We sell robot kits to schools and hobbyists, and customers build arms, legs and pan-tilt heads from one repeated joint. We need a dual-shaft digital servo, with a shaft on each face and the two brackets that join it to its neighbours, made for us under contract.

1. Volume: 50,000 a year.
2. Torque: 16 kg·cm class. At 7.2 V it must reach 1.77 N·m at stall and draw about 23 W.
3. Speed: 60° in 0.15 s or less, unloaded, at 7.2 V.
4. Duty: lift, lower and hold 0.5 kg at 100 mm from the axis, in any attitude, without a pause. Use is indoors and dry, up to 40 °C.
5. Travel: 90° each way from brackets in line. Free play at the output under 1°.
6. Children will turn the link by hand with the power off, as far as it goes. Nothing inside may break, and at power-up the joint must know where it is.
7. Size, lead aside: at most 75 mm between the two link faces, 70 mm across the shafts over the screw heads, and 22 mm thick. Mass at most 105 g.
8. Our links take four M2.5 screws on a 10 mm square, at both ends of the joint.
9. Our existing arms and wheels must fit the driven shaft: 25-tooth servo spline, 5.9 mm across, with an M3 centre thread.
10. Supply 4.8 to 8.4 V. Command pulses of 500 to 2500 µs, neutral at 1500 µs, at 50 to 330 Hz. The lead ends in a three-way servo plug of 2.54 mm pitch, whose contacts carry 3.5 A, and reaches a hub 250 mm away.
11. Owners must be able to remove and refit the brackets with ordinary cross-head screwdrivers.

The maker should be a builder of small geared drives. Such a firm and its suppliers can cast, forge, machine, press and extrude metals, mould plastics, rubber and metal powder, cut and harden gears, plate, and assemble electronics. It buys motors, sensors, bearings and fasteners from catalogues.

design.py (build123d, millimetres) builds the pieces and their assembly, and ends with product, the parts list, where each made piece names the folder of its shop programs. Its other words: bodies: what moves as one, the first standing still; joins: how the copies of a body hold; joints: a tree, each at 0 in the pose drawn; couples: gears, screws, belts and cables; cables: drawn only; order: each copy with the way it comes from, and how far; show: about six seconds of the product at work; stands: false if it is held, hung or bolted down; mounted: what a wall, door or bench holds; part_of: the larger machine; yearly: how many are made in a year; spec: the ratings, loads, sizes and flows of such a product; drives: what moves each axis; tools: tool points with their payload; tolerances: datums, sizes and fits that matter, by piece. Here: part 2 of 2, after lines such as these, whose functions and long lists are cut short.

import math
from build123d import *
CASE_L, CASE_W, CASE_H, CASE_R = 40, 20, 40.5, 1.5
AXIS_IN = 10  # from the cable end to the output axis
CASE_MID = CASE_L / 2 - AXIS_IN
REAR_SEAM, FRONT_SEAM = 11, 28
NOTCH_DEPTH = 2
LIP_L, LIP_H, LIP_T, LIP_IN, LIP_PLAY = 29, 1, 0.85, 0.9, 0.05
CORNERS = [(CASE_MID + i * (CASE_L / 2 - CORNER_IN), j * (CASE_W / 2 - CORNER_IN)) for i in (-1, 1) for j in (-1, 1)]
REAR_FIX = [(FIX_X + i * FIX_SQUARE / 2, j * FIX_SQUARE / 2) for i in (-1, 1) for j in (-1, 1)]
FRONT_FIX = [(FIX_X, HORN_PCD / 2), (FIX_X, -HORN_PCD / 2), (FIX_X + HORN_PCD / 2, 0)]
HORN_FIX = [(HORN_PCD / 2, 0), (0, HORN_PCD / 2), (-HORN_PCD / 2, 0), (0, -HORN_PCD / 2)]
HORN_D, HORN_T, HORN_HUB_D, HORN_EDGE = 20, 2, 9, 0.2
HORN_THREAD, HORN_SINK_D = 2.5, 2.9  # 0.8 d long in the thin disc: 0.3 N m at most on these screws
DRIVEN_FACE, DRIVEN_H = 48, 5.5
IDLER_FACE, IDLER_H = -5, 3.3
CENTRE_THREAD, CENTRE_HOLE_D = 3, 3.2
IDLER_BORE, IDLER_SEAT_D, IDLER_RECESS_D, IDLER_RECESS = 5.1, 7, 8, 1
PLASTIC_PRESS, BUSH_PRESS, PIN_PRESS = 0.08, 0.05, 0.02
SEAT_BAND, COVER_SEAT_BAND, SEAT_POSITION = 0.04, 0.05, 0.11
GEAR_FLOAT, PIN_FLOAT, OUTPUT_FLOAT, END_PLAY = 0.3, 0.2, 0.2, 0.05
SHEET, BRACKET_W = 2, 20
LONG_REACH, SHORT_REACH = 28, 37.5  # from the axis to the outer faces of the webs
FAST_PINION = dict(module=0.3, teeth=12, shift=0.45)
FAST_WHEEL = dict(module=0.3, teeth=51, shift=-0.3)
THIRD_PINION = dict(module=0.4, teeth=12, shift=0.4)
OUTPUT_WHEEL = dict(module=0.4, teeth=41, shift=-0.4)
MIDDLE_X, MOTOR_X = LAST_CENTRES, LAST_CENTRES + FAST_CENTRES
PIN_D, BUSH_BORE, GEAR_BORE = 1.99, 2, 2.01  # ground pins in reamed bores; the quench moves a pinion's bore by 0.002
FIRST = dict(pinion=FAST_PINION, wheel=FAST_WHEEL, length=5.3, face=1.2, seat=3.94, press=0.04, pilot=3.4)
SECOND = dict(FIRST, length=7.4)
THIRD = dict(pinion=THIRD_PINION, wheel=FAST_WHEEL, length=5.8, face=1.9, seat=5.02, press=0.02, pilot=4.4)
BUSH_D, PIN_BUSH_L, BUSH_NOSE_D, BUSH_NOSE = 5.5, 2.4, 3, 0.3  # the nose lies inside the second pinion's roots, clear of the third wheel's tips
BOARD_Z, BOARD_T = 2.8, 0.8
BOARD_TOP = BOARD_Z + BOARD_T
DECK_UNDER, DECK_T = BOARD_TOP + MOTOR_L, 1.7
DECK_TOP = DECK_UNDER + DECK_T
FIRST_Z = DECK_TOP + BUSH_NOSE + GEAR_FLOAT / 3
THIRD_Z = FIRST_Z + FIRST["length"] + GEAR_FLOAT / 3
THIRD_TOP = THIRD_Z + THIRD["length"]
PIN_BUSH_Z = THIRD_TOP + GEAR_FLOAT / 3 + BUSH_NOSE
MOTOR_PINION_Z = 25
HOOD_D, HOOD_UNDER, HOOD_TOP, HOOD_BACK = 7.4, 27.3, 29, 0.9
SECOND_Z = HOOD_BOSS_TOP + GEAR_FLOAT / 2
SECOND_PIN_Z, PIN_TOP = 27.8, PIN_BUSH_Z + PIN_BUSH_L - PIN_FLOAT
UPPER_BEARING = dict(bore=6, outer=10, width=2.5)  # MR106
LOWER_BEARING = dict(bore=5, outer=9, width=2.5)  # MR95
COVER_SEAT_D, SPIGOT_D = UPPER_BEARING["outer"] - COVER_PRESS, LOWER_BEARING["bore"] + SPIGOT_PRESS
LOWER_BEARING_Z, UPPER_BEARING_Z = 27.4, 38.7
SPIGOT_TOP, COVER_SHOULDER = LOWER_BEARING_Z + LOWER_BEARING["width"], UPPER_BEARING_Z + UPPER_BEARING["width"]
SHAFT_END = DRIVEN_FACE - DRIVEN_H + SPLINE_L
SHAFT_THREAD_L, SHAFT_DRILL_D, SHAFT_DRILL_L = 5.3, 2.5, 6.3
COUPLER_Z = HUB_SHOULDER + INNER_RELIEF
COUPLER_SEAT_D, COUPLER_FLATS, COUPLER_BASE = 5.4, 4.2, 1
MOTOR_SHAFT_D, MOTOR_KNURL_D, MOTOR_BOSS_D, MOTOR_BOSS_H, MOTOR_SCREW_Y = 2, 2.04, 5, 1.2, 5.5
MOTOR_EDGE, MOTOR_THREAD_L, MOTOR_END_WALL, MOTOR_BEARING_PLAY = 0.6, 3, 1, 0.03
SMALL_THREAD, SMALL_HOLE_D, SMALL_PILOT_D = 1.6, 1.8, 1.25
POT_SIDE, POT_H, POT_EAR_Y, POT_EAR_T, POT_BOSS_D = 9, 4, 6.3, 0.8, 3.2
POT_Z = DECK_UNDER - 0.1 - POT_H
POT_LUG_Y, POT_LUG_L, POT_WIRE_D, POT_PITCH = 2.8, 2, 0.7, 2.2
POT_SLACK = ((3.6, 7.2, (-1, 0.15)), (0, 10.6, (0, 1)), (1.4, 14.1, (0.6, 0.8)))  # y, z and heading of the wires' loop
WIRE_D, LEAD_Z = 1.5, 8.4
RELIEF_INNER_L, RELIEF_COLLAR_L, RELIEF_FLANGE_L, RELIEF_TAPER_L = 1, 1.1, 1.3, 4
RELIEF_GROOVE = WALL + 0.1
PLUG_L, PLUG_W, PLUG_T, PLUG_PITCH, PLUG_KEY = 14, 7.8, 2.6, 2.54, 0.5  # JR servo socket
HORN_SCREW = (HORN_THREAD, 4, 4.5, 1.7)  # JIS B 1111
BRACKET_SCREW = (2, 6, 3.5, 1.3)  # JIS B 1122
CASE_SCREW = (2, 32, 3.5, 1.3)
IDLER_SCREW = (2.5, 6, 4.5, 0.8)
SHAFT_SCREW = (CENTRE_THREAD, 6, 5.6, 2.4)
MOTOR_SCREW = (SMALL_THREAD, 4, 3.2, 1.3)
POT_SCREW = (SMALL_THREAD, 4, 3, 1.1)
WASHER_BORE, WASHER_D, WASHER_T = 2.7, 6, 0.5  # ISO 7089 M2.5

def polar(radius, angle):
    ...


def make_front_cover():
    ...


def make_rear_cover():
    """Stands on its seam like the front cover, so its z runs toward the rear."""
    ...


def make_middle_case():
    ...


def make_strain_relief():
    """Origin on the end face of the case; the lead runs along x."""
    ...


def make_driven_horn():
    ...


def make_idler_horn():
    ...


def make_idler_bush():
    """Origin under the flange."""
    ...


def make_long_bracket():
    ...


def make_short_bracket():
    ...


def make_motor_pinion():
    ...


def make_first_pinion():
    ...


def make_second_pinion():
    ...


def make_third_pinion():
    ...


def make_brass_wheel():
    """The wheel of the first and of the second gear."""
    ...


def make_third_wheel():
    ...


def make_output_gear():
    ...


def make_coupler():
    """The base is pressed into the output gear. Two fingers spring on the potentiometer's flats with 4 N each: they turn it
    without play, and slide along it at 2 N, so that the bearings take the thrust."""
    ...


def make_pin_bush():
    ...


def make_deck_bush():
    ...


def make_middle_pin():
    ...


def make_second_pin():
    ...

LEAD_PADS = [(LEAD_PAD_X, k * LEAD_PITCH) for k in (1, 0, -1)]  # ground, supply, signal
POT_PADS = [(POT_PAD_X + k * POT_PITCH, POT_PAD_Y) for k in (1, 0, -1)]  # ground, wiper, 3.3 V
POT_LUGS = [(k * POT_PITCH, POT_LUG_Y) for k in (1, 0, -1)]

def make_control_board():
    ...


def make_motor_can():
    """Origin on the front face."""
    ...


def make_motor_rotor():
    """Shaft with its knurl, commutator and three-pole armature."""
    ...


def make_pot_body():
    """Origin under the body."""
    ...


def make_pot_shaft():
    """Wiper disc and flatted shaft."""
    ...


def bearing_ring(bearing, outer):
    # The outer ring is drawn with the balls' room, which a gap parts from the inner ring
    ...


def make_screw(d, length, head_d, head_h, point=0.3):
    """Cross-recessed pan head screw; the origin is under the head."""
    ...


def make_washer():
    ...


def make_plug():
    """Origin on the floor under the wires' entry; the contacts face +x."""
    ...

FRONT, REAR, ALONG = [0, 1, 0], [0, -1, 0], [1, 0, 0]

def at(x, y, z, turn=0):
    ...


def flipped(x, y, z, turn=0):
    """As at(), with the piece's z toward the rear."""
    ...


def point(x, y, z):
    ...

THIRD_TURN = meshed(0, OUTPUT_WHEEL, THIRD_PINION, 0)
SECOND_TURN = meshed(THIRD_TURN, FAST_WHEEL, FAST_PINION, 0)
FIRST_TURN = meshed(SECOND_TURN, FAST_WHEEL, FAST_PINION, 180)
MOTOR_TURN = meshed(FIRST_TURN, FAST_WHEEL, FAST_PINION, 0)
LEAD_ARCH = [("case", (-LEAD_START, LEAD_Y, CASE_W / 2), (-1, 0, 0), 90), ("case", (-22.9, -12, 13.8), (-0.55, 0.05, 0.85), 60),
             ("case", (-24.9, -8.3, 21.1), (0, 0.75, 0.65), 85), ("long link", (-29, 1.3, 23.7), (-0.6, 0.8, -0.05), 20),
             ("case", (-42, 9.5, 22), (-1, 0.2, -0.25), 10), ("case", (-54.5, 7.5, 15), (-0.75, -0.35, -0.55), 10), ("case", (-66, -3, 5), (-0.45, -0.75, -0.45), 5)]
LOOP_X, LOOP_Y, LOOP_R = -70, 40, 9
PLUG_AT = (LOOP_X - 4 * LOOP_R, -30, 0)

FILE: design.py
if __name__ == "__main__":
    horn_screw, bracket_screw = make_screw(*HORN_SCREW), make_screw(*BRACKET_SCREW, point=0.5)
    case_screw, motor_screw, pot_screw = make_screw(*CASE_SCREW, point=0.5), make_screw(*MOTOR_SCREW, point=0.2), make_screw(*POT_SCREW, point=0.4)
    pin_bush, brass_wheel = make_pin_bush(), make_brass_wheel()
    assembly = Compound(children=[
        at(0, 0, 0) * make_middle_case(),  # Middle case-1
        at(0, 0, FRONT_SEAM) * make_front_cover(),  # Front cover-1
        flipped(0, 0, REAR_SEAM) * make_rear_cover(),  # Rear cover-1
        *[at(x, y, CASE_H - NOTCH_DEPTH) * case_screw for x, y in CORNERS],  # Case screw
        at(-AXIS_IN, 0, LEAD_Z) * make_strain_relief(),  # Strain relief-1
        at(0, 0, BOARD_Z) * make_control_board(),  # Control board-1
        at(MOTOR_X, 0, DECK_UNDER) * make_motor_can(),  # Motor-1
        at(MOTOR_X, 0, DECK_UNDER) * make_motor_rotor(),  # Motor rotor-1
        *[at(MOTOR_X, side * MOTOR_SCREW_Y, DECK_TOP) * motor_screw for side in (-1, 1)],  # Motor screw
        at(0, 0, POT_Z) * make_pot_body(),  # Potentiometer-1
        at(0, 0, POT_Z) * make_pot_shaft(),  # Potentiometer shaft-1
        *[flipped(0, side * POT_EAR_Y, POT_Z) * pot_screw for side in (-1, 1)],  # Potentiometer screw
        flipped(MIDDLE_X, 0, DECK_TOP) * make_deck_bush(),  # Deck bush-1
        *[at(x, 0, PIN_BUSH_Z) * pin_bush for x in (MIDDLE_X, MOTOR_X)],  # Pin bush
        at(MIDDLE_X, 0, DECK_UNDER) * make_middle_pin(),  # Middle pin-1
        at(MOTOR_X, 0, SECOND_PIN_Z) * make_second_pin(),  # Second pin-1
        at(MOTOR_X, 0, MOTOR_PINION_Z, MOTOR_TURN) * make_motor_pinion(),  # Motor pinion-1
        at(MIDDLE_X, 0, FIRST_Z, FIRST_TURN) * brass_wheel,  # Brass wheel-1
        at(MIDDLE_X, 0, FIRST_Z, FIRST_TURN) * make_first_pinion(),  # First pinion-1
        at(MOTOR_X, 0, SECOND_Z, SECOND_TURN) * brass_wheel,  # Brass wheel-2
        at(MOTOR_X, 0, SECOND_Z, SECOND_TURN) * make_second_pinion(),  # Second pinion-1
        flipped(MIDDLE_X, 0, THIRD_TOP, THIRD_TURN) * make_third_wheel(),  # Third wheel-1
        flipped(MIDDLE_X, 0, THIRD_TOP, THIRD_TURN) * make_third_pinion(),  # Third pinion-1
        at(0, 0, 0) * make_output_gear(),  # Output gear-1
        at(0, 0, COUPLER_Z) * make_coupler(),  # Coupler-1
        at(0, 0, LOWER_BEARING_Z) * bearing_ring(LOWER_BEARING, False),  # Lower bearing inner ring-1
        at(0, 0, LOWER_BEARING_Z) * bearing_ring(LOWER_BEARING, True),  # Lower bearing outer ring-1
        at(0, 0, UPPER_BEARING_Z) * bearing_ring(UPPER_BEARING, False),  # Upper bearing inner ring-1
        at(0, 0, UPPER_BEARING_Z) * bearing_ring(UPPER_BEARING, True),  # Upper bearing outer ring-1
        flipped(0, 0, DRIVEN_FACE) * make_driven_horn(),  # Driven horn-1
        at(0, 0, DRIVEN_FACE) * make_screw(*SHAFT_SCREW),  # Shaft screw-1
        at(0, 0, IDLER_FACE) * make_idler_horn(),  # Idler horn-1
        at(0, 0, IDLER_FACE + IDLER_RECESS) * make_idler_bush(),  # Idler bush-1
        flipped(0, 0, IDLER_FACE + END_PLAY) * make_washer(),  # Idler washer-1
        flipped(0, 0, IDLER_FACE + END_PLAY - WASHER_T) * make_screw(*IDLER_SCREW, point=0.5),  # Idler screw-1
        at(0, 0, 0) * make_long_bracket(),  # Long bracket-1
        *[at(x, y, DRIVEN_FACE + SHEET) * horn_screw for x, y in HORN_FIX],  # Horn screw
        *[flipped(x, y, IDLER_FACE - SHEET) * horn_screw for x, y in HORN_FIX],  # Horn screw
        at(0, 0, 0) * make_short_bracket(),  # Short bracket-1
        *[flipped(x, y, -SHEET) * bracket_screw for x, y in REAR_FIX],  # Bracket screw
        *[at(x, y, CASE_H + SHEET) * bracket_screw for x, y in FRONT_FIX[:2]],  # Bracket screw
        Pos(PLUG_AT) * Rot(0, 0, -90) * make_plug(),  # Plug-1
    ])


def copies(name, first, last):
    return [f"{name}-{k}" for k in range(first, last + 1)]


def made(folder, material, finish, **more):
    return {"folder": folder, "material": material, "finish": finish, **more}


def bought_screw(name, size, pitch, finish):
    """A negative pitch cuts its own thread."""
    return {"bought": name, "material": "cold-heading steel C10C", "finish": finish, "threads": [{"male": True, "d": size[0], "pitch": pitch, "from": [0, 0, 0], "to": [0, 0, -size[1]]}]}


def tapped(d, pitch, spots, start, end):
    return [{"male": False, "d": d, "pitch": pitch, "from": [x, y, start], "to": [x, y, end]} for x, y in spots]


def close_seat(spot, d, band, **more):
    return {"at": spot, "d": d, "size": [-band, band], **more}


def hinge(name, body, x, z, **more):
    return {"name": name, "type": "hinge", "on": "case", "moves": body, "at": point(x, 0, z), "axis": FRONT, **more}


def mesh(follows, drive, wheel, pinion_teeth, between):
    return {"follows": follows, "drive": drive, "ratio": -wheel["teeth"] / pinion_teeth["teeth"], "between": between}


def lead_wire(k, finish):
    """Wire k of the ribbon (-1 ground, 0 supply, 1 signal), from its pad to its contact in the plug."""
    floor, pad_x, pad_y = WIRE_D / 2, *LEAD_PADS[k + 1]
    bend_r = LEAD_Z - BOARD_TOP
    back, up = polar(bend_r, math.pi / 4)
    way = [["case", point(pad_x, pad_y, BOARD_TOP), FRONT], ["case", point(pad_x - bend_r + back, (3 * pad_y - k * WIRE_D) / 4, LEAD_Z - bend_r + up), [-1, 1, -k * 0.15]],
           ["case", point(-AXIS_IN + RELIEF_GROOVE + RELIEF_INNER_L, -k * WIRE_D, LEAD_Z), [-1, 0, 0]]]
    for body, spot, heading, roll in LEAD_ARCH:
        heading = Vector(heading).normalized()
        left = Vector(0, 0, 1).cross(heading).normalized()
        across = left * math.cos(math.radians(roll)) + heading.cross(left) * math.sin(math.radians(roll))
        way.append([body, list(Vector(spot) + across * k * WIRE_D), list(heading)])
    for x, y, (dx, dy) in ((0, -LOOP_Y / 2, (0, -1)), (0, -LOOP_Y, (0, -1)), (1, -LOOP_Y - LOOP_R, (-1, 0)), (2, -LOOP_Y, (0, 1)), (2, LOOP_Y, (0, 1)),
                           (3, LOOP_Y + LOOP_R, (-1, 0)), (4, LOOP_Y, (0, -1)), (4, PLUG_AT[1] + 10, (0, -1))):
        way.append(["case", [LOOP_X - x * LOOP_R - dy * k * WIRE_D, y + dx * k * WIRE_D, floor], [dx, dy, 0]])
    way.append(["case", [PLUG_AT[0] + k * PLUG_PITCH, PLUG_AT[1], PLUG_T / 2], [0, -1, 0]])
    return {"d": WIRE_D, "finish": finish, "through": way}


def pot_wire(pad, lug, finish):
    """Its loop lets the board stand off the legs while the wires are soldered."""
    step = (lug[0] - pad[0]) / (len(POT_SLACK) + 1)
    loop = [["case", point(pad[0] + k * step, y, z), [-0.15, up, -across]] for k, (y, z, (across, up)) in enumerate(POT_SLACK, 1)]
    return {"d": POT_WIRE_D, "finish": finish, "through": [["case", point(*pad, BOARD_TOP), FRONT], *loop, ["case", point(*lug, POT_Z - POT_LUG_L), FRONT]]}


def put(names, way, travel):
    return {"put": names if isinstance(names, list) else [names], "from": way, "travel": travel}


def group(name, first, *steps):
    return {"group": name, "steps": [{"put": first if isinstance(first, list) else [first]}, *steps]}


MOTOR = "brushed DC motor 16 x 20, 7.2 V, 20000 rpm, 1.9 ohm, 10 mNm at 3.2 A, knurled 2 mm shaft, locating hole, plastic end cap"
POT = "servo potentiometer 5 kohm, 9 mm, endless (no stop), 330 degrees of track"
LOWER, UPPER = ["Lower bearing inner ring-1", "Lower bearing outer ring-1"], ["Upper bearing inner ring-1", "Upper bearing outer ring-1"]
BLACK, GEAR_STEEL = "#2b2b2f plastic", "case-hardening steel 16MnCr5"
DECK_SEATS = [[x, 0, DECK_UNDER + DECK_T / 2] for x in (MIDDLE_X, MOTOR_X)]
COVER_SEATS = [[x, 0, PIN_BUSH_Z + PIN_BUSH_L / 2 - FRONT_SEAM] for x in (MIDDLE_X, MOTOR_X)]

product = {
    "name": "Dual-shaft digital servo joint, 16 kg cm, with U brackets",
    "yearly": 50000,
    "pieces": {
        "Middle case": made("middle_case", "PA6-GF30", BLACK),
        "Front cover": made("front_cover", "PA6-GF30", BLACK),
        "Rear cover": made("rear_cover", "PA6-GF30", BLACK),
        "Strain relief": made("strain_relief", "TPE", "black rubber"),
        "Control board": made("control_board", "FR4", "green plastic"),
        "Pin bush": made("pin_bush", "brass C360", "brass"),
        "Deck bush": made("deck_bush", "brass C360", "brass"),
        "Middle pin": made("middle_pin", "bearing steel 100Cr6", "steel"),
        "Second pin": made("second_pin", "bearing steel 100Cr6", "steel"),
        "Motor pinion": made("motor_pinion", "brass C360", "brass"),
        "Brass wheel": made("brass_wheel", "brass C260", "brass"),
        "First pinion": made("first_pinion", GEAR_STEEL, "steel"),
        "Second pinion": made("second_pinion", GEAR_STEEL, "steel"),
        "Third wheel": made("third_wheel", GEAR_STEEL, "steel"),
        "Third pinion": made("third_pinion", GEAR_STEEL, "steel"),
        "Output gear": made("output_gear", GEAR_STEEL, "steel", threads=tapped(CENTRE_THREAD, 0.5, [(0, 0)], SHAFT_END, SHAFT_END - SHAFT_THREAD_L)),
        "Coupler": made("coupler", "acetal (POM)", "white plastic"),
        "Driven horn": made("driven_horn", "aluminium 6061-T6", "aluminium", threads=tapped(HORN_THREAD, 0.45, HORN_FIX, 0, HORN_T)),
        "Idler horn": made("idler_horn", "aluminium 6061-T6", "aluminium", threads=tapped(HORN_THREAD, 0.45, HORN_FIX, 0, HORN_T)),
        "Idler bush": made("idler_bush", "acetal (POM)", "black plastic"),
        "Long bracket": made("long_bracket", "aluminium 5052-H32", "aluminium"),
        "Short bracket": made("short_bracket", "aluminium 5052-H32", "aluminium"),
        "Motor": {"bought": MOTOR, "material": "steel", "finish": "zinc steel", "grams": 12, "threads": tapped(SMALL_THREAD, 0.35, [(0, MOTOR_SCREW_Y), (0, -MOTOR_SCREW_Y)], 0, -MOTOR_THREAD_L)},
        "Motor rotor": {"bought": MOTOR, "material": "steel", "finish": "steel", "grams": 5},
        "Potentiometer": {"bought": POT, "material": "PBT-GF30", "finish": "#1f6b4a plastic", "grams": 1},
        "Potentiometer shaft": {"bought": POT, "material": "brass", "finish": "brass", "grams": 0.6},
        "Lower bearing inner ring": {"bought": "ball bearing MR95 5 x 9 x 2.5", "material": "bearing steel 100Cr6", "finish": "steel", "grams": 0.15},
        "Lower bearing outer ring": {"bought": "ball bearing MR95 5 x 9 x 2.5", "material": "bearing steel 100Cr6", "finish": "steel", "grams": 0.35},
        "Upper bearing inner ring": {"bought": "ball bearing MR106 6 x 10 x 2.5", "material": "bearing steel 100Cr6", "finish": "steel", "grams": 0.2},
        "Upper bearing outer ring": {"bought": "ball bearing MR106 6 x 10 x 2.5", "material": "bearing steel 100Cr6", "finish": "steel", "grams": 0.4},
        "Horn screw": bought_screw("cross pan head screw JIS B 1111 M2.5x4 with locking patch", HORN_SCREW, 0.45, "nickel"),
        "Bracket screw": bought_screw("cross pan head tapping screw JIS B 1122 2x6", BRACKET_SCREW, -0.64, "nickel"),
        "Case screw": bought_screw("cross pan head tapping screw 2x32", CASE_SCREW, -0.64, "blackened steel"),
        "Idler screw": bought_screw("cross thin head tapping screw 2.5x6", IDLER_SCREW, -0.9, "blackened steel"),
        "Potentiometer screw": bought_screw("cross pan head tapping screw 1.6x4", POT_SCREW, -0.5, "zinc steel"),
        "Shaft screw": {"bought": "ISO7045 M3x6", "finish": "blackened steel"},  # with a locking patch, which the standard's name leaves out
        "Motor screw": {"bought": "ISO7045 M1.6x4"},  # with a locking patch too
        "Idler washer": {"bought": "ISO7089 M2.5", "finish": "blackened steel"},
        "Plug": {"bought": "JR servo plug, 3 ways at 2.54 mm with crimp contacts, 3.5 A", "material": "PA6", "finish": "black plastic", "grams": 0.5},
    },
    "bodies": {
        "case": ["Middle case-1"],
        "long link": ["Output gear-1", "Coupler-1", "Potentiometer shaft-1", "Lower bearing outer ring-1", "Upper bearing inner ring-1", "Driven horn-1", "Shaft screw-1",
                      "Long bracket-1", "Idler horn-1", "Idler bush-1", *copies("Horn screw", 1, 8)],
        "third gear": ["Third pinion-1", "Third wheel-1"],
        "second gear": ["Second pinion-1", "Brass wheel-2"],
        "first gear": ["First pinion-1", "Brass wheel-1"],
        "rotor": ["Motor rotor-1", "Motor pinion-1"],
    },
    "joins": [
        ["Deck bush-1", "Middle case-1", "press"], ["Pin bush-1", "Front cover-1", "press"], ["Pin bush-2", "Front cover-1", "press"],
        ["Motor pinion-1", "Motor rotor-1", "press"], ["Brass wheel-1", "First pinion-1", "press"], ["Brass wheel-2", "Second pinion-1", "press"],
        ["Third wheel-1", "Third pinion-1", "press"], ["Coupler-1", "Output gear-1", "press"], ["Second pin-1", "Middle case-1", "press"],
        ["Idler bush-1", "Idler horn-1", "press"],
        ["Lower bearing inner ring-1", "Middle case-1", "press"], ["Upper bearing outer ring-1", "Front cover-1", "press"],
        ["Control board-1", "Motor-1", "solder"],
    ],
    "joints": [
        hinge("output", "long link", 0, UPPER_BEARING_Z, range=[-90, 90]),
        hinge("third gear", "third gear", MIDDLE_X, THIRD_Z + THIRD["length"] / 2),
        hinge("second gear", "second gear", MOTOR_X, SECOND_Z + SECOND["length"] / 2),
        hinge("first gear", "first gear", MIDDLE_X, FIRST_Z + FIRST["length"] / 2),
        hinge("rotor", "rotor", MOTOR_X, DECK_UNDER),
    ],
    "couples": [
        mesh("third gear", "output", OUTPUT_WHEEL, THIRD_PINION, ["Third pinion-1", "Output gear-1"]),
        mesh("second gear", "third gear", FAST_WHEEL, FAST_PINION, ["Second pinion-1", "Third wheel-1"]),
        mesh("first gear", "second gear", FAST_WHEEL, FAST_PINION, ["First pinion-1", "Brass wheel-2"]),
        mesh("rotor", "first gear", FAST_WHEEL, FAST_PINION, ["Motor pinion-1", "Brass wheel-1"]),
    ],
    # 10 mN m x 262 x 0.68 at stall; 20000 rpm / 262 is 0.13 s for 60 degrees.
    "drives": [{"joint": "output", "by": ["Motor-1", "Motor rotor-1"], "rated": 0.6, "peak": 1.77, "speed": 460, "brake": False}],
    "tools": [{"on": "Long bracket-1", "at": point(-LONG_REACH, 0, (IDLER_FACE + DRIVEN_FACE) / 2), "payload_kg": 2.1}],
    # Rails
    #   VBAT: 4.8 to 8.4 V, 3.4 A at most, from the robot's fused supply; red and brown wires to J1. Cutting it stops the drive.
    #   +3V3: regulator U2 on the board, 5 mA, for the controller U1 and the potentiometer.
    # Motor: MOSFET bridge Q1 to Q4 (5 A) with gate driver U3; U1 limits its current to 3.3 A by the shunt R2, and shorts it between pulses.
    #   Its two tabs are soldered into the board at M1. There is no holding brake.
    # Motor temperature: thermistor R5 on the board, beside the can, to the controller's ADC.
    # Potentiometer: three wires to RV1; the wiper goes to the controller's ADC, and is pulled low if it lifts.
    # Command: pulses of 500 to 2500 us on the orange wire, to J1 and the controller's timer.
    "cables": [
        lead_wire(-1, "#4a2622 plastic"), lead_wire(0, "#c8202c plastic"), lead_wire(1, "#f58426 plastic"),
        *[pot_wire(*wire) for wire in zip(POT_PADS, POT_LUGS, ("black plastic", "white plastic", "red plastic"))],
    ],
    "order": [
        {"put": ["Middle case-1"]},
        put("Deck bush-1", FRONT, 10),
        put(["Potentiometer-1", "Potentiometer shaft-1"], REAR, 30),
        put(copies("Potentiometer screw", 1, 2), REAR, 20),
        group("motor", ["Motor-1", "Motor rotor-1"], put("Motor pinion-1", FRONT, 6)),
        put("@motor", REAR, 25),
        put(copies("Motor screw", 1, 2), FRONT, 12),
        put("Control board-1", REAR, 8),
        put("Strain relief-1", REAR, 12),  # it is on the lead before that is soldered to the board
        put("Rear cover-1", REAR, 14),
        # From here the case stands on its rear cover. The first wheel lies in its well, and the potentiometer's flats are set to mid track.
        group("first", "First pinion-1", put("Brass wheel-1", REAR, 4)),
        put("@first", FRONT, 12),
        put(LOWER, FRONT, 8),
        group("output", "Output gear-1", put("Coupler-1", REAR, 8)),
        put("@output", FRONT, 10),
        # The third and the second gear each slide into mesh from the motor end, and then take their pin
        group("third", "Third pinion-1", put("Third wheel-1", FRONT, 4)),
        put("@third", ALONG, 30),
        put("Middle pin-1", FRONT, 25),
        group("second", "Second pinion-1", put("Brass wheel-2", REAR, 4)),
        put("@second", ALONG, 20),
        put("Second pin-1", FRONT, 20),
        group("front", "Front cover-1", put(copies("Pin bush", 1, 2), REAR, 14), put(UPPER, REAR, 15)),
        put("@front", FRONT, 22),
        put(copies("Case screw", 1, 4), FRONT, 45),
        put("Short bracket-1", ALONG, 25),
        put(copies("Bracket screw", 1, 4), REAR, 12),
        put(copies("Bracket screw", 5, 6), FRONT, 12),
        put("Driven horn-1", FRONT, 8),
        group("idler", "Idler horn-1", put("Idler bush-1", REAR, 6)),
        put("@idler", REAR, 8),
        put("Long bracket-1", [-1, 0, 0], 25),
        put(copies("Horn screw", 1, 4), FRONT, 8),
        put(copies("Horn screw", 5, 8), REAR, 8),
        put("Shaft screw-1", FRONT, 12),
        put("Idler washer-1", REAR, 6),
        put("Idler screw-1", REAR, 12),
        put("Plug-1", [0, 0, 1], 10),  # it comes crimped to the lead
    ],
    "show": [{"move": {"output": 30}, "seconds": 0.8}, {"move": {"output": 60}, "seconds": 0.8}, {"move": {"output": 90}, "seconds": 0.8},
             {"move": {"output": 0}, "seconds": 1.4}, {"move": {"output": 90}, "seconds": 1.2}, {"move": {"output": 0}, "seconds": 1}],
    # Every mesh has one gear on the middle pin, so the other seats are placed from that pin's
    "tolerances": {
        "Middle case": {"datums": [[CASE_MID, (CASE_W - LIP_IN) / 2, FRONT_SEAM], *DECK_SEATS], "features": [
            close_seat(DECK_SEATS[0], BUSH_D, SEAT_BAND),
            close_seat(DECK_SEATS[1], MOTOR_BOSS_D, SEAT_BAND, position=SEAT_POSITION),
            close_seat([0, 0, (LOWER_BEARING_Z + SPIGOT_TOP) / 2], SPIGOT_D, SEAT_BAND, position=SEAT_POSITION),
            {"at": [MOTOR_X, 0, HOOD_TOP], "d": PIN_D - PIN_PRESS, "position": SEAT_POSITION}]},
        "Front cover": {"datums": [[CASE_MID, (CASE_W - LIP_IN) / 2, 0], *COVER_SEATS], "features": [
            close_seat(COVER_SEATS[0], BUSH_D, SEAT_BAND),
            close_seat(COVER_SEATS[1], BUSH_D, SEAT_BAND, position=SEAT_POSITION),
            close_seat([0, 0, (UPPER_BEARING_Z + COVER_SHOULDER) / 2 - FRONT_SEAM], COVER_SEAT_D, COVER_SEAT_BAND, position=SEAT_POSITION)]},
        "Output gear": {"features": [close_seat([0, 0, COUPLER_Z + COUPLER_BASE / 2], COUPLER_SEAT_D, SEAT_BAND)]},
        "Coupler": {"features": [close_seat([0, 0, COUPLER_BASE / 2], COUPLER_SEAT_D + PLASTIC_PRESS, SEAT_BAND)]},
    },
    "stands": False, "mounted": ["Short bracket-1"], "part_of": "robot limb",  # the short web is screwed to the link before it
    "spec": {"grams": 93, "volts": 7.2, "watts": 23, "loads": [{"joint": "output", "newton_metres": 1.77}]},
}
